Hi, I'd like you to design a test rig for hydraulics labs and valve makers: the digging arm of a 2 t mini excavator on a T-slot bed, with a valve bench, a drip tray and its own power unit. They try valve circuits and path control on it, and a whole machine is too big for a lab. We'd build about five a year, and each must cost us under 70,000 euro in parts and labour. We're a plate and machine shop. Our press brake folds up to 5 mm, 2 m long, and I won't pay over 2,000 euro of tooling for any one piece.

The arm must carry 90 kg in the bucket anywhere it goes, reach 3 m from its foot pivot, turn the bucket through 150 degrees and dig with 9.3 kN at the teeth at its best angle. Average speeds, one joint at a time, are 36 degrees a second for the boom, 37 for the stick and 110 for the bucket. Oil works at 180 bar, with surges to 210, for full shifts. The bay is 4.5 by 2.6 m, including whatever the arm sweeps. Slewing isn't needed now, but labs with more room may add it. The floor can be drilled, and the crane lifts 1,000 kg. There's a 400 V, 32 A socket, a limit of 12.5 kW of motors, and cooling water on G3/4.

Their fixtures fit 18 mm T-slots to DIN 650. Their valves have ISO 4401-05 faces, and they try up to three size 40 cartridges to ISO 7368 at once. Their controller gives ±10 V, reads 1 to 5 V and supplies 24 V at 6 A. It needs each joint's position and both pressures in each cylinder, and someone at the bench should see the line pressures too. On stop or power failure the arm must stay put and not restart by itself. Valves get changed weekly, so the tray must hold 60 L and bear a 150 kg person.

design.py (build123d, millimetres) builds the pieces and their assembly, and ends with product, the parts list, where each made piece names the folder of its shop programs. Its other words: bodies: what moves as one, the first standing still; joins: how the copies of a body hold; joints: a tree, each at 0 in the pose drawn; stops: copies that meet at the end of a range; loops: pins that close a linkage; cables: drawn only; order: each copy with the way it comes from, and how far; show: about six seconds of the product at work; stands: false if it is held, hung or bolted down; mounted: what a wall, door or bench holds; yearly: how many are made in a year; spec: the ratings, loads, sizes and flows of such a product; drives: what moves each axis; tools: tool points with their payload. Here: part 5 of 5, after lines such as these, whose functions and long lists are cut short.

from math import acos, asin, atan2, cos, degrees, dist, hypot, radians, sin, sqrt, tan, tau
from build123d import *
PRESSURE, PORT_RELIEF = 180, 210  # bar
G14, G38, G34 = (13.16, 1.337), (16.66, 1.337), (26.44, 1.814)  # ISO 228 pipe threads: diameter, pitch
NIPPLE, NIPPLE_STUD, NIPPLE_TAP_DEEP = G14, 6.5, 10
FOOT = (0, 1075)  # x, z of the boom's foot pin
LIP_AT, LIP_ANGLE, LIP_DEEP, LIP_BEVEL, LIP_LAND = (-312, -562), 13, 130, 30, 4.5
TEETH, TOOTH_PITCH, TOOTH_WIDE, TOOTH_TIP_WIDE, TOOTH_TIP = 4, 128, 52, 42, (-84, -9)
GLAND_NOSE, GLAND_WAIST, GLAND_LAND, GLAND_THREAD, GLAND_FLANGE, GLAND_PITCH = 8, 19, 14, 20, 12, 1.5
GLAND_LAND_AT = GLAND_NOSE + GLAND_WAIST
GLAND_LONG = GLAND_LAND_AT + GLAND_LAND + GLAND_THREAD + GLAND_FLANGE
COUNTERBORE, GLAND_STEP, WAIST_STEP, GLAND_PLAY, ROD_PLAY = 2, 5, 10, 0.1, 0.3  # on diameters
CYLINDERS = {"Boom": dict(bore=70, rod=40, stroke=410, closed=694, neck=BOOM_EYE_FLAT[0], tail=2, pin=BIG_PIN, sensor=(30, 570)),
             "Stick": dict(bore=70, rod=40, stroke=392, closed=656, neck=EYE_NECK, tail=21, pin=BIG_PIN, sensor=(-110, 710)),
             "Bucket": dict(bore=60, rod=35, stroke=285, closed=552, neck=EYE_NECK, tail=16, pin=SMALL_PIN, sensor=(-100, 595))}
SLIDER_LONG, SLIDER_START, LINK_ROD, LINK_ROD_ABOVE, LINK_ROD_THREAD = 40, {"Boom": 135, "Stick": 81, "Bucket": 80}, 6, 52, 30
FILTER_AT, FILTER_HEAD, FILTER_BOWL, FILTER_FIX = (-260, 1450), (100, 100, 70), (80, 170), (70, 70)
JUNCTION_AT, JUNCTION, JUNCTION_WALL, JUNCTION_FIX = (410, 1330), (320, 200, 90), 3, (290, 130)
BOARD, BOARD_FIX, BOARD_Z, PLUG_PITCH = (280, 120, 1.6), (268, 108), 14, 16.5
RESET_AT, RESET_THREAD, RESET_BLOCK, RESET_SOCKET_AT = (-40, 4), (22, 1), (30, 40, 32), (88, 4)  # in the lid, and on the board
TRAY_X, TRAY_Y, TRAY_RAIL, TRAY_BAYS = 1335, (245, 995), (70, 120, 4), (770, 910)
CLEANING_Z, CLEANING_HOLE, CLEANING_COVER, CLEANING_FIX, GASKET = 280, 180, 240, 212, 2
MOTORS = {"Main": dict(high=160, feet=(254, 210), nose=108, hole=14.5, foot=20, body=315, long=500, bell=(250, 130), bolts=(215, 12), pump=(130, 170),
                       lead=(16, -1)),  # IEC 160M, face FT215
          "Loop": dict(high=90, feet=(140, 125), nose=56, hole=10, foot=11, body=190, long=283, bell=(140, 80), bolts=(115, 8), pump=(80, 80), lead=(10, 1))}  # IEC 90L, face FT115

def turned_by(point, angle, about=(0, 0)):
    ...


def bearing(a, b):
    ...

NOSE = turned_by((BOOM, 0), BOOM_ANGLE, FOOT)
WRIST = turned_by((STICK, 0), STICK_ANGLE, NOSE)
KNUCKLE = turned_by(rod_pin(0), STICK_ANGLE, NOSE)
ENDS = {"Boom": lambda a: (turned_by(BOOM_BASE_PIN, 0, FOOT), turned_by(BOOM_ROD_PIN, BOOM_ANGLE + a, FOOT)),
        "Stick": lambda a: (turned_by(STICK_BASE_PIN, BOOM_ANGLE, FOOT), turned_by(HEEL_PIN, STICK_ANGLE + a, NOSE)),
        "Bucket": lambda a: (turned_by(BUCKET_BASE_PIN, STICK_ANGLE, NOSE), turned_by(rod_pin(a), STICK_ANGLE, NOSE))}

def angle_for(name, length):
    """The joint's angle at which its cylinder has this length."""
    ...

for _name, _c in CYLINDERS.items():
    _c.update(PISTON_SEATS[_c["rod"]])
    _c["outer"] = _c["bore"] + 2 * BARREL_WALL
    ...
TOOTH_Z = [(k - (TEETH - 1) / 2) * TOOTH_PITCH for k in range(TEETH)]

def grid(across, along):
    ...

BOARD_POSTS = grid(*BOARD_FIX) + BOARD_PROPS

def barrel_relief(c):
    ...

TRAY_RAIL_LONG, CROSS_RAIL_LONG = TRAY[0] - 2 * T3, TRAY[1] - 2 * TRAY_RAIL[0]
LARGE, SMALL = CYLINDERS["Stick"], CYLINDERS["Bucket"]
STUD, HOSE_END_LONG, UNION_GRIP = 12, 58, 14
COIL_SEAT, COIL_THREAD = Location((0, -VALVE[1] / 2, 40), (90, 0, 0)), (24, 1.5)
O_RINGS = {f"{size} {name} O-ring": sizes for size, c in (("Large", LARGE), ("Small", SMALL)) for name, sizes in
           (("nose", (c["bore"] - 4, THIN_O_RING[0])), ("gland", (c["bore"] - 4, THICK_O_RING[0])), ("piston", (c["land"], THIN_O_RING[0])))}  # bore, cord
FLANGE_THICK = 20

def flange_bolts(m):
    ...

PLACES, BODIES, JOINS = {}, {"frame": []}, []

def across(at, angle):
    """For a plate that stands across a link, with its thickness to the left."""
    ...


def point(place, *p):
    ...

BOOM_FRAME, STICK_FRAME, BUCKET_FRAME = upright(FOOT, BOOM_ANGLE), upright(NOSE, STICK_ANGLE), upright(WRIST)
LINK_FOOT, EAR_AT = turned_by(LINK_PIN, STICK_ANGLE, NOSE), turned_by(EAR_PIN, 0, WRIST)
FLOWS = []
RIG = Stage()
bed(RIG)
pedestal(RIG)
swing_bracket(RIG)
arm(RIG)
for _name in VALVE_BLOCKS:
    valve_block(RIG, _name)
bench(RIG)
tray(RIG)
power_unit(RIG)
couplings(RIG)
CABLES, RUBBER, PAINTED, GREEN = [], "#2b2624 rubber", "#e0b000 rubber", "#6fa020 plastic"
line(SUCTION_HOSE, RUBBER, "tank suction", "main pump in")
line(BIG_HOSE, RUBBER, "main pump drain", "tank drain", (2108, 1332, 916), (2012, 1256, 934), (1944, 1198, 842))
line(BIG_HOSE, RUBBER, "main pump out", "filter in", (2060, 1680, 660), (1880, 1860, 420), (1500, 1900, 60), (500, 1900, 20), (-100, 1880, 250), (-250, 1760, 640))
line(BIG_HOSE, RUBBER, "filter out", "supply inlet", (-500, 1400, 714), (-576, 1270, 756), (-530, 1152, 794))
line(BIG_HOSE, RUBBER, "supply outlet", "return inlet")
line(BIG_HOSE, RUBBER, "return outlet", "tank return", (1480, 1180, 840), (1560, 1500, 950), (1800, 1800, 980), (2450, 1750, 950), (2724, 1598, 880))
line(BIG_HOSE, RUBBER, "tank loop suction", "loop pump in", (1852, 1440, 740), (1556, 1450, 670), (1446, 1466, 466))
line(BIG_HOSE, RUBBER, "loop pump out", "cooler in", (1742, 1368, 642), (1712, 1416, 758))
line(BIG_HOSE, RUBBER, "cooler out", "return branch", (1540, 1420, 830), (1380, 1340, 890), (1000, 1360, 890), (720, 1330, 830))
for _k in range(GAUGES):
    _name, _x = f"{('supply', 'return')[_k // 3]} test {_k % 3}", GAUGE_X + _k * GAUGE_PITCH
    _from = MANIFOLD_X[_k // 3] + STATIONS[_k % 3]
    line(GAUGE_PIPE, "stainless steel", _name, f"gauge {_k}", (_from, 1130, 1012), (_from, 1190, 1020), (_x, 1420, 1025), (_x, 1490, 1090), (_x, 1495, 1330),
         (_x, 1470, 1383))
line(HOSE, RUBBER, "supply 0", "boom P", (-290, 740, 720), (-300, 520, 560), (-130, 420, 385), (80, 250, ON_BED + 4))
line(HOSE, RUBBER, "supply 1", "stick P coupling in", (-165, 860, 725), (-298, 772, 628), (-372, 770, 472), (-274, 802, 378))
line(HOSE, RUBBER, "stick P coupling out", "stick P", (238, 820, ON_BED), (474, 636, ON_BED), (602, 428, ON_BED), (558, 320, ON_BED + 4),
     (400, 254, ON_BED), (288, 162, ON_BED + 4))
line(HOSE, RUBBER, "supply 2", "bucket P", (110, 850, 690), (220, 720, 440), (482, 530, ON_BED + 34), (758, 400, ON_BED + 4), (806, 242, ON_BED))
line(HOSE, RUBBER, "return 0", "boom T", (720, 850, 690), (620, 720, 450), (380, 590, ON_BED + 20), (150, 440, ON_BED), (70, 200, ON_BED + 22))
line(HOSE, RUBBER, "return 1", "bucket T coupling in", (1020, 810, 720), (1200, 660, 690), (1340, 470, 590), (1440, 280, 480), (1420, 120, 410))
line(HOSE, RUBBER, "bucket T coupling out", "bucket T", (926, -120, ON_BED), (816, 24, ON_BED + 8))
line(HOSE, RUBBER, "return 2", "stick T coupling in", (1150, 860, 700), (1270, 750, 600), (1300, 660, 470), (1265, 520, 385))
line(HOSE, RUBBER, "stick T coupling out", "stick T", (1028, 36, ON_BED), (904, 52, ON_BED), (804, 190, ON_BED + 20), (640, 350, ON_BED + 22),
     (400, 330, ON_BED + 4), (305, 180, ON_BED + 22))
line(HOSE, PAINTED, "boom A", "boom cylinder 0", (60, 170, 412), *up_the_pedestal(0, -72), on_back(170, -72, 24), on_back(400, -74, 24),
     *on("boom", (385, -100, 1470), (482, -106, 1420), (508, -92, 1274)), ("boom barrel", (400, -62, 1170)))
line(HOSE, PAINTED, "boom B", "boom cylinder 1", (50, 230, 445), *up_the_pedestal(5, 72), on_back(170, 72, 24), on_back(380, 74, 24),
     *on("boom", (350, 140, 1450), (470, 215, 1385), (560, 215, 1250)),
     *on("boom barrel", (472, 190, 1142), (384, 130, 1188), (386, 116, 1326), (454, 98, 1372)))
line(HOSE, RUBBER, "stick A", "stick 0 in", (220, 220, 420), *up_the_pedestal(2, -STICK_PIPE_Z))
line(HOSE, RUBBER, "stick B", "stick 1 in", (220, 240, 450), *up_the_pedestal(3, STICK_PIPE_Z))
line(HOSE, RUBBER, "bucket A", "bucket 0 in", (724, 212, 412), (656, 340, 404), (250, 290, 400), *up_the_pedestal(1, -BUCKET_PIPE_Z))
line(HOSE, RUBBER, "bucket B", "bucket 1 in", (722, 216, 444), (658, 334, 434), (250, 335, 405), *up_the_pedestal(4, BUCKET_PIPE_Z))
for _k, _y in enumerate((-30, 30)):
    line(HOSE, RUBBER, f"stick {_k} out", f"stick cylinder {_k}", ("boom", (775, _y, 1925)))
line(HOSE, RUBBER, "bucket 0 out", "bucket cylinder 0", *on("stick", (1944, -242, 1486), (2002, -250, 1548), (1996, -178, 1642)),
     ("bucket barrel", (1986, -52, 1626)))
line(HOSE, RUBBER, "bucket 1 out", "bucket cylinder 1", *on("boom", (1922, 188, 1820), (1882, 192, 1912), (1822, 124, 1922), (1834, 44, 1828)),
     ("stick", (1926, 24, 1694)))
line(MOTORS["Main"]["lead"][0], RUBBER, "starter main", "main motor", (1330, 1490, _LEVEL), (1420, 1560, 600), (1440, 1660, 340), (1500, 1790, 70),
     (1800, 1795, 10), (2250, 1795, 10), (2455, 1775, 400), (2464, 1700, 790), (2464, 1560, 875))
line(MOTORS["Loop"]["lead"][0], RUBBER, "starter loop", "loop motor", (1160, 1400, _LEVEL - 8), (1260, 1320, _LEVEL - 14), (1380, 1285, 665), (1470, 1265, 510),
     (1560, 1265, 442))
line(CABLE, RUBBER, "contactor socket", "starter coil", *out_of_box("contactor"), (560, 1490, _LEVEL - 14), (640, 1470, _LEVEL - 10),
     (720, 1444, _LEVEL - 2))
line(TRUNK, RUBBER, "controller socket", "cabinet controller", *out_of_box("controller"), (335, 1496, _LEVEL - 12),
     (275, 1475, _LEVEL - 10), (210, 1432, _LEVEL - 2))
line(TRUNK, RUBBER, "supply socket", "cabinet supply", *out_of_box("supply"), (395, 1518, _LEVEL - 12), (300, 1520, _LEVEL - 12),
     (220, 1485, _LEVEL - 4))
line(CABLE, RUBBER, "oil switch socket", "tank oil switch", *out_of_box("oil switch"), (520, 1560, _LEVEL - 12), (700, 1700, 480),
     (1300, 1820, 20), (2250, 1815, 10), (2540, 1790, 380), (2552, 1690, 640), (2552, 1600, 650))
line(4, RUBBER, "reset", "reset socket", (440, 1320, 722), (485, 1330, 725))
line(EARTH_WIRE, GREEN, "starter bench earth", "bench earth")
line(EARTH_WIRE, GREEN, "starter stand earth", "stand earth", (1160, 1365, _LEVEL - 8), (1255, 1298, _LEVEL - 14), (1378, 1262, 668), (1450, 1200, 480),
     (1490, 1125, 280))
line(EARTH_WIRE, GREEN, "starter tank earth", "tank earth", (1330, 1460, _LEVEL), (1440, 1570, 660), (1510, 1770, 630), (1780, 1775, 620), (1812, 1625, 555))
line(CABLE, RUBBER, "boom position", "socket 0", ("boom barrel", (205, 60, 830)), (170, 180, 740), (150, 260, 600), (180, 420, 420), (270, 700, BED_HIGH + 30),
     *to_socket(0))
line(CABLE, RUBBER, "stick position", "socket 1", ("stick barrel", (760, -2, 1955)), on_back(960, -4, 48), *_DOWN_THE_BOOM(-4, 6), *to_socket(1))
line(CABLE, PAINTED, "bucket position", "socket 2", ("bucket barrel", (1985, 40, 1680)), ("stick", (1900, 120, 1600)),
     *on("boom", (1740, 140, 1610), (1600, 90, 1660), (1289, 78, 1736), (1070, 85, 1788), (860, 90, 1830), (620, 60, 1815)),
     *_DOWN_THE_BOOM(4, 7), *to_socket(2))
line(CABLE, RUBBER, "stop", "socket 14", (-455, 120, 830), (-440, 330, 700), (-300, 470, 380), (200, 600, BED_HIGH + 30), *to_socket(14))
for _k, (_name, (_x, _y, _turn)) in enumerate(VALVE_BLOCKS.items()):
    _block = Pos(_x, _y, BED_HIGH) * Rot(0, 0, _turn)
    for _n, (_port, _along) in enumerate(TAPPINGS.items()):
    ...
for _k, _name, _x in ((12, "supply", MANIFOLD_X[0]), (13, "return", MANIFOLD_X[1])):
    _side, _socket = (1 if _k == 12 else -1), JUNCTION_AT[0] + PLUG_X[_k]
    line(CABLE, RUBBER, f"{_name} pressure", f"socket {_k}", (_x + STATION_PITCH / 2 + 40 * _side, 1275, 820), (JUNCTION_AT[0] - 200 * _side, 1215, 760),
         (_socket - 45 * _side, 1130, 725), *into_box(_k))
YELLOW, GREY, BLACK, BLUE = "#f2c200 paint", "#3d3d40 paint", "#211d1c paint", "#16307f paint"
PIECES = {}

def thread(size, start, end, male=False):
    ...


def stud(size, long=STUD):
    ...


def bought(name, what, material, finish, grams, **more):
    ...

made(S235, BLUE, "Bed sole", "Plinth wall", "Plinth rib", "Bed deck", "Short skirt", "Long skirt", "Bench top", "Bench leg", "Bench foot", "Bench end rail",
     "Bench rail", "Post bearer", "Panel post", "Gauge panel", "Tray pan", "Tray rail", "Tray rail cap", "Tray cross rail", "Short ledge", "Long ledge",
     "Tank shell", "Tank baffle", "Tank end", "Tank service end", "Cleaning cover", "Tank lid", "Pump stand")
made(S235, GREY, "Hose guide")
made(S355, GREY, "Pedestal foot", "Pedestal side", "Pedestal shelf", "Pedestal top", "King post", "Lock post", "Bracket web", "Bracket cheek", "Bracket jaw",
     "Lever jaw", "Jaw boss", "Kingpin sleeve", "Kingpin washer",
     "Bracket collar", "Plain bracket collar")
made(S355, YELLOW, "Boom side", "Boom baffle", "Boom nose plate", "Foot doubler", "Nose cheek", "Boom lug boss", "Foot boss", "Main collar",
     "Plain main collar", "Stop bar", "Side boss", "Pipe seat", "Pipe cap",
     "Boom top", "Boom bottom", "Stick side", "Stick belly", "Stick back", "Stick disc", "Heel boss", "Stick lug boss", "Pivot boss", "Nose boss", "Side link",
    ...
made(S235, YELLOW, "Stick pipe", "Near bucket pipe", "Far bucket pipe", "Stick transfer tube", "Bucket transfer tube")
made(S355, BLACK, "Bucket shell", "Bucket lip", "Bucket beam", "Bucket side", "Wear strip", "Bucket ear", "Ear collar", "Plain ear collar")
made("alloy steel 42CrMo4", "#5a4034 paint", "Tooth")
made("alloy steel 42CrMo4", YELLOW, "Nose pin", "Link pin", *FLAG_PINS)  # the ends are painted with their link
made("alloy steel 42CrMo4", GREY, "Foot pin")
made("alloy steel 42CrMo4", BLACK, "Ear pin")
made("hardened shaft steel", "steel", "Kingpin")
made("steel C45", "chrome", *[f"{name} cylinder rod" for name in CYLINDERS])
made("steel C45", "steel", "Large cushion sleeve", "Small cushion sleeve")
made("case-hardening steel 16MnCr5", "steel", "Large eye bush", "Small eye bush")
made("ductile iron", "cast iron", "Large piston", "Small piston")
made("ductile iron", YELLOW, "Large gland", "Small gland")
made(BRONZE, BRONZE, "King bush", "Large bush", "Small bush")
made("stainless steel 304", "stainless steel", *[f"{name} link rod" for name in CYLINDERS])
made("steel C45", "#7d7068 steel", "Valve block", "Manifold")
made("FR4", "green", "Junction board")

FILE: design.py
for _name, _same in {"Bracket collar": "Main collar", "Plain bracket collar": "Plain main collar", "Ear collar": "Link collar",
                     "Plain ear collar": "Plain link collar", "Ear pin": "Link pin"}.items():
    PIECES[_name]["folder"] = PIECES[_same]["folder"]

PIECES.update({name: {"bought": size} for name, size in {
    "Table screw": "ISO4762 M16x80", "Pedestal washer": "ISO7089 M16", "Pedestal bolt": "ISO4017 M16x50", "Stop box screw": "ISO4762 M4x10",
    "Kingpin screw, thread lock": "ISO4017 M16x30",
    "Swing lock bolt": "ISO4017 M20x55", "Side boss screw": "ISO4017 M12x12", "Pipe cap screw": "ISO4762 M6x25", "Long cross bolt": "ISO4017 M8x70",
    "Cross bolt": "ISO4017 M8x60",
    "Cross bolt lock nut": "ISO7040 M8", "Pin end screw, thread lock": "ISO4017 M12x25", "Link rod nut": "ISO4032 M6", "Sensor screw": "ISO4762 M5x12",
    "Tooth screw": "ISO10642 M12x45",
    "Tooth lock nut": "ISO7040 M12", "Block screw": "ISO4762 M12x140", "Valve screw": "ISO4762 M6x90", "Gauge screw": "ISO4762 M4x8",
    "Cover screw": "ISO4762 M20x100", "Manifold bolt, thread lock": "ISO4017 M12x20", "Filter bolt, thread lock": "ISO4017 M12x20",
    "Box screw, nylon patch": "ISO4762 M5x10", "Board screw": "ISO4762 M3x8", "Lid screw": "ISO4762 M4x12", "Main motor bolt, thread lock": "ISO4017 M12x35",
    "Loop motor bolt": "ISO4017 M8x30",
    "Main bell housing screw": "ISO4762 M12x35", "Loop bell housing screw": "ISO4762 M8x30", "Cooler bolt": "ISO4017 M8x25", "Stand lock nut": "ISO7040 M8",
    "Earth screw, thread lock": "ISO4762 M5x8", "Cleaning cover screw, thread lock": "ISO4762 M6x16",
    "Suction flange screw, thread lock": "ISO4762 M8x20"}.items()})
PIECES["Side boss screw"]["finish"] = YELLOW
PIECES.update({name: {"bought": f"ORING {bore}x{cord}", "material": "rubber NBR"} for name, (bore, cord) in O_RINGS.items()})  # all are 90 Shore A
bought("Slotted table", "cast-iron T-slot plate 1600 x 1100 x 80, DIN 876 grade III, 18 mm slots both ways", "cast iron", "#8a7b70 steel", 700000)
for _name, _d in (("Pedestal T-nut", 16), ("Block T-nut", 12)):
    bought(_name, f"T-slot nut DIN 508 M{_d} x 18", "steel", "blackened steel", 75, threads=[thread(_d, (0, 0, -10), (0, 0, 10))])
bought("Grease nipple", "grease nipple G1/4, DIN 71412 A, straight", "zinc steel", "zinc steel", 11, threads=stud(NIPPLE, NIPPLE_STUD))
for _size, _c in (("Large", LARGE), ("Small", SMALL)):
    _bore, _rod, _pin = _c["bore"], _c["rod"], _c["pin"]
    bought(f"{_size} dust seal", f"pin dust seal {_pin} x {_pin + 6} x 3.5", "rubber NBR", "black rubber", 2)
    bought(f"{_size} rod guide ring", f"split rod guide ring {_rod} x 1.55 x 9.5", "phenolic laminate", "brown plastic", 6, flexible=True)
    bought(f"{_size} wear ring", f"split piston wear ring {_bore} x 1.55 x 9.5", "phenolic laminate", "brown plastic", 9, flexible=True)
    bought(f"{_size} rod seal", f"hydraulic rod seal {_rod} x {_rod + 10} x 7, polyurethane u-cup, 400 bar", "TPU", "blue", 5)
    bought(f"{_size} rod wiper", f"rod wiper {_rod} x {_rod + 8} x 5/7, ISO 6195 A", "rubber NBR", "black rubber", 3)
    bought(f"{_size} piston seal", f"double-acting piston seal {_bore} x {_bore - 11} x 4 with energiser, 400 bar", "rubber NBR", "black rubber", 6)
    bought(f"{_size} piston nut", "prevailing torque nut M{}x{}, DIN 985".format(*_c["thread"]), "steel", "zinc steel", 160 if _c is LARGE else 75,
           threads=[thread(_c["thread"], (0, 0, 0), (0, 0, _c["nut"][1]))])
    PIECES[f"{_size} gland"]["threads"] = [thread((_bore + GLAND_STEP, GLAND_PITCH), (0, 0, GLAND_LAND_AT + GLAND_LAND), (0, 0, GLAND_LONG - GLAND_FLANGE - 4),
                                                  True)]
for _name, _c in CYLINDERS.items():
    _what = f"magnetostrictive linear position encoder, {_c['sensor'][1] - 140} mm, captive slider, 24 V, 4 to 20 mA"
    bought(f"{_name} position sensor", _what, "aluminium", "aluminium", 1100)
    bought(f"{_name} sensor slider", _what, "acetal (POM)", "white plastic", 45,
           threads=[thread(LINK_ROD, (0, LINK_ROD_ABOVE, SLIDER_LONG), (0, LINK_ROD_ABOVE, SLIDER_LONG - 18))])
    PIECES[f"{_name} cylinder barrel"]["threads"] = [thread((_c["bore"] + GLAND_STEP, GLAND_PITCH), (0, 0, _c["barrel_long"]),
                                                            (0, 0, sum(barrel_relief(_c)[1:])))]
bought("Hose end", "hose end DN10 with stud adapter G3/8, 330 bar", "zinc steel", "zinc steel", 150, threads=stud(G38))
bought("Elbow hose end", "banjo hose end DN10, G3/8, 330 bar", "zinc steel", "zinc steel", 170, threads=stud(G38))
bought("Hose burst valve", "hose burst valve G3/8 in a banjo hose end DN10, shuts at 70 L/min, 330 bar", "zinc steel", "zinc steel", 190, threads=stud(G38))
bought("Straight burst valve", "hose burst valve G3/8 in a straight hose end DN10, shuts at 70 L/min, 330 bar", "zinc steel", YELLOW, 170, threads=stud(G38))
bought("Hose coupling", "quick coupling ISO 7241 A with two hose ends DN10, 300 bar", "zinc steel", "zinc steel", 640)
bought("Tee hose end", "swivel tee G3/4 with two hose ends DN19, 215 bar", "zinc steel", "zinc steel", 620, threads=stud(G34))
bought("Block plug", "screw plug G1/4 with seal, 400 bar", "zinc steel", "zinc steel", 30, threads=stud(G14))
bought("Large hose end", "hose end DN19 with stud adapter G3/4, 215 bar", "zinc steel", "zinc steel", 340, threads=stud(G34))
bought("Pipe union", "hose end DN10 with 12L cutting ring, 315 bar", "zinc steel", YELLOW, 110)
bought("Pressure sensor", "pressure transmitter 0 to 250 bar, G1/4, 24 V, 4 to 20 mA", "stainless steel", "stainless steel", 90, threads=stud(G14))
for _name, _finish in (("Proportional valve", "#1f3f9a paint"), ("Grey proportional valve", "#6a605a paint")):
    bought(_name, "proportional directional valve 4/4 with one solenoid, ISO 4401-05, 50 L/min, 315 bar, all ports shut without power", "cast iron", _finish,
           5200,
           threads=[thread(COIL_THREAD, point(COIL_SEAT, 0, 0, 0), point(COIL_SEAT, 0, 0, -STUD - 3))])
bought("Port relief valve", f"sandwich relief valve ISO 4401-05, A and B to T with make-up checks, set to {PORT_RELIEF} bar", "steel", "#57504c paint", 3000)
bought("Valve coil", "proportional solenoid with stroke sensor and amplifier, 24 V 1.5 A, command -10 to +10 V, shut at 0 V", "steel", "#38322f paint", 1900,
       threads=stud(COIL_THREAD))
bought("Supply check valve", "check valve cartridge ISO 7368 size 40, free from side to nose, piloted inside, with cover and test point, 315 bar", "steel",
       "#57504c paint", 10500)
bought("Return cover", "blanking cover ISO 7368 size 40 with test point, 315 bar", "steel", "#57504c paint", 9800)
bought("Pressure relief valve", "in-line pressure relief valve G3/4, 5 to 210 bar, 100 L/min", "steel", "#4a4440 paint", 6500, threads=stud(G34, 16))
bought("Back pressure valve", "in-line pressure relief valve G3/4, 2 to 10 bar, 100 L/min, set to 5 bar", "steel", "#4a4440 paint", 6500, threads=stud(G34, 16))
bought("Pressure filter", "pressure filter 10 um, 60 L/min, 250 bar, without bypass, with hose ends DN19", "steel", "#2a2a2c paint", 7500,
       threads=[thread(12, (*at, 0), (*at, 20)) for at in grid(*FILTER_FIX)])
for _name, _material, _finish, _grams in (("Pressure gauge", "stainless steel", "stainless steel", 760), ("Gauge dial", "aluminium", "white paint", 30),
                                          ("Gauge pointer", "aluminium", "black paint", 1)):
    bought(_name, "panel pressure gauge 100, 0 to 250 bar, front flange, back entry", _material, _finish, _grams)
bought("Junction box", "junction box 320 x 200 x 90 with cable glands, IP54", "ABS", "grey plastic", 650,
       threads=[thread(3, (*at, BOARD_Z), (*at, BOARD_Z - 9)) for at in BOARD_POSTS]
       + [thread(4, (*at, JUNCTION[2] - 4), (*at, JUNCTION[2] - 16)) for at in grid(JUNCTION[0] - 16, JUNCTION[1] - 16)])
bought("Junction box lid", "lid for junction box 320 x 200", "ABS", "grey plastic", 260)
bought("Reset button", "push button 22 mm, blue, 1 NO, 24 V 2 A", "PC", "blue plastic", 12, threads=stud(RESET_THREAD, 14))
bought("Reset contact", "contact block for push button 22 mm, 1 NO, 24 V 2 A", "PC", "black plastic", 25, threads=[thread(RESET_THREAD, (0, 0, 0), (0, 0, -12))])
bought("Motor starter", "enclosed motor starter 400 V 32 A with inlet, main switch, start and stop buttons, self-holding contactor with 24 V coil, "
       "two motor breakers and earth bar, IP54", "PC", "grey plastic", 3200)
bought("Cabinet connector", "heavy-duty connector, size 24B, 24 poles 16 A, in a surface housing", "aluminium", "grey paint", 480)
bought("Earth lug", "crimp ring terminal M5 for 6 mm2", "copper", "tin", 2)
bought("Slot grommet", "edge grommet for 5 mm sheet, 620 long", "rubber EPDM", "black rubber", 25)
bought("Emergency stop box", "emergency stop button in a 68 x 68 box, 2 NC, 24 V 6 A", "PC", "yellow plastic", 130)
bought("Emergency stop button", "emergency stop button in a 68 x 68 box, 2 NC, 24 V 6 A", "PC", "red plastic", 40)
for _name, _bay in zip(("Short grating", "Long grating"), TRAY_BAYS):
    bought(_name, f"steel bar grating 30 x 3, mesh 34 x 100, {_bay - 6} x {CROSS_RAIL_LONG - 6}", "steel", "#101c3c paint", 18 * _bay)
bought("Main motor", "three-phase motor 160M, foot and flange, 11 kW 400 V 21 A 1460 rpm", "cast iron", BLUE, 95000)
bought("Main pump", "pressure-compensated piston pump 22 cm3 with bell housing and coupling, 31 L/min at 180 bar", "cast iron", "#2a2a2c paint", 23000)
bought("Loop motor", "three-phase motor 90L, foot and flange, 1.5 kW 400 V 3.5 A 1420 rpm", "aluminium", "#4f8a70 paint", 16000)
bought("Loop pump", "gear pump 16 cm3 with bell housing and coupling, 22 L/min at 10 bar", "aluminium", "#2a2a2c paint", 4000)
for _name, _m in MOTORS.items():
    PIECES[f"{_name} motor"]["threads"] = [thread(_m["bolts"][1], at, (-FLANGE_THICK, *at[1:])) for at in flange_bolts(_m)]
bought("Oil cooler", "water-cooled oil cooler 12 kW with hose ends DN19 and water ports G3/4, 16 bar", "stainless steel", BLUE, 19000)
bought("Oil switch", "oil level and temperature switch G3/4 x 200, 1 NC, opens at low level or 65 C, 24 V 1 A", "brass", "brass", 380, threads=stud(G34))
bought("Drop pipe", "tank drop pipe G3/4 x 340 with hose end DN19", "zinc steel", "zinc steel", 600, threads=stud(G34))
bought("Suction pipe", "suction pipe DN32 with strainer, sealed flange and swivel elbow hose end", "zinc steel", "zinc steel", 2900)
bought("Cover gasket", f"flat gasket {CLEANING_COVER} x {CLEANING_HOLE} x {GASKET}", "rubber NBR", "black rubber", 50)
bought("Return filter", "return filter 10 um, 100 L/min, G3/4 with drop pipe", "aluminium", "aluminium", 2100, threads=stud(G34))
bought("Breather", "filler breather G3/4, 10 um", "zinc steel", "chrome", 220, threads=stud(G34))
bought("Oil sight glass", "oil sight glass G3/4", "brass", "brass", 70, threads=stud(G34))
bought("Drain plug", "magnetic drain plug G3/4", "zinc steel", "zinc steel", 130, threads=stud(G34))


def in_plane(at):
    return [at[0], 0, at[1]]


def hinge(name, on, moves, at, **more):
    return {"name": name, "type": "hinge", "on": on, "moves": moves, "at": in_plane(at), "axis": [0, -1, 0], **more}


# Each range is its cylinder's whole stroke; the stick's ends before the teeth can reach the boom or its cylinder.
# With the boom low the bucket meets the bed or the floor first, and the controller must keep it clear.
JOINTS, LOOPS, STOPS = [], [], []
for _name, _on, _at in (("Boom", "frame", FOOT), ("Stick", "boom", NOSE), ("Bucket", "stick", WRIST)):
    _c, _low = CYLINDERS[_name], _name.lower()
    _base, _end = ENDS[_name](0)
    JOINTS += [hinge(_low, _on, _low, _at, range=sorted(angle_for(_name, _c["closed"] + out) for out in (0, _c["stroke"]))),
               hinge(f"{_low} cylinder swing", _on, f"{_low} barrel", _base),
               {"name": f"{_low} cylinder", "type": "slide", "on": f"{_low} barrel", "moves": f"{_low} rod", "at": in_plane(_end),
                "axis": in_plane(turned_by((1, 0), bearing(_base, _end))),
                "range": [-_c["out"], _c["stroke"] - _c["out"]]}]
    LOOPS.append({"between": [f"{_low} rod", "side links" if _name == "Bucket" else _low], "at": in_plane(_end), "axis": [0, -1, 0]})
JOINTS += [hinge("side link swing", "stick", "side links", LINK_FOOT), hinge("knuckle", "side links", "bucket link", KNUCKLE)]
LOOPS.append({"between": ["bucket link", "bucket"], "at": in_plane(EAR_AT), "axis": [0, -1, 0]})
for _name, _cap, _piston, _gland in (("Boom", "Large cylinder cap-1", "Large piston-1", "Large gland-1"),
                                     ("Stick", "Large cylinder cap-2", "Large piston-2", "Large gland-2"),
                                     ("Bucket", "Small cylinder cap-1", "Small piston-1", "Small gland-1")):
    _c = CYLINDERS[_name]
    STOPS += [{"joint": f"{_name.lower()} cylinder", "at": -_c["out"], "between": [f"{_name} cylinder rod-1", _cap]},
              {"joint": f"{_name.lower()} cylinder", "at": _c["stroke"] - _c["out"], "between": [_piston, _gland]}]
TOOL = point(BUCKET_FRAME * across(LIP_AT, LIP_ANGLE), TOOTH_TIP[0] + 1, TOOTH_Z[1], TOOTH_TIP[1])

product = {
    "name": "Hydraulic excavator arm test rig",
    "yearly": 5,
    "pieces": PIECES,
    "bodies": BODIES,
    "joins": JOINS,
    "joints": JOINTS,
    "loops": LOOPS,
    "stops": STOPS,
    # Peak and rated are the cylinder's push and pull at 180 bar on its longest lever. At the ends of the stroke the levers fall to 0.57 (boom and stick)
    # and 0.27 (bucket) of that. Speed is the mean with all of the pump's 31 L/min on the piston
    "drives": [{"joint": "boom", "by": ["Boom cylinder barrel-1", "Large piston-1"], "rated": 11500, "peak": 17200, "speed": 36},
               {"joint": "stick", "by": ["Stick cylinder barrel-1", "Large piston-2"], "rated": 11100, "peak": 16500, "speed": 37},
               {"joint": "bucket", "by": ["Bucket cylinder barrel-1", "Small piston-1"], "rated": 4300, "peak": 6600, "speed": 110}],
    "tools": [{"on": "Tooth-2", "at": TOOL, "payload_kg": 90}],

    # Oil: tank, strainer, pump (it destrokes at 180 bar), pressure filter, supply manifold (relief 200 bar, a load check for each valve), valve, cylinder,
    # valve, return manifold (back pressure 5 bar), filter, tank. The loop pump sends the tank's oil through the cooler into the return manifold, where it
    # also feeds the valves' make-up checks. Hoses stand under "cables"
    # Rails: 400 V three-phase from the starter's inlet through its contactor to the main motor (21 A) and the loop motor (3.5 A);
    # 24 V 6 A from the cabinet connector to the junction board.
    # The board feeds three position sensors (sockets 0 to 2), eight pressure sensors (3, 4, 6, 7, 9, 10, 12, 13) and three valve amplifiers of 1.5 A (5, 8, 11),
    # and passes their signals to the cabinet connector. A valve's command is -10 to +10 V, and the board pulls an open line to 0 V, which is shut.
    # Amplifiers and contactor coil get their 24 V through two force-guided relays in series, which hold themselves through the oil switch, the controller's
    # watchdog contact (the desk's stop button is in series with it) and one contact each of the stop button (socket 14). If any of these opens, the springs
    # shut all ports, the motors stop and the controller loses its ready signal. Nothing moves again until the blue button on the junction box is pressed,
    # which works only if both relays have dropped; the motors then need their own start button.
    # Bench, tank and pump stand each have an earth wire from the starter; the motors are earthed through their leads.
    "cables": CABLES,
    "order": RIG.steps,
    "stands": False,
    # Bed and bench are anchored to the floor; tray, tank and pump stand only stand on it
    "mounted": ["Bed sole-1", *[f"Bench foot-{k}" for k in (1, 2, 3, 4)], "Tray pan-1", "Tank end-1", "Tank service end-1", "Pump stand-1"],
    "show": [{"move": {"boom": 12, "stick": 15, "bucket": 45}, "seconds": 1.1}, {"move": {"boom": 8, "stick": -22, "bucket": -55}, "seconds": 2.3},
             {"move": {"boom": 34, "stick": -22, "bucket": -68}, "seconds": 1}, {"move": {"boom": 28, "stick": 0, "bucket": 50}, "seconds": 1.4},
             {"move": {"boom": 0, "stick": 0, "bucket": 0}, "seconds": 1.2}],
    "spec": {"grams": 2550000, "volts": 400, "watts": 12500, "flows": FLOWS,
             "loads": [{"on": "Tooth-2", "newtons": 9300, "way": in_plane(turned_by((1, 0), LIP_ANGLE)), "at": TOOL},
                       *[{"in": f"{name} cylinder barrel-1", "bar": PORT_RELIEF} for name in CYLINDERS]]},
}
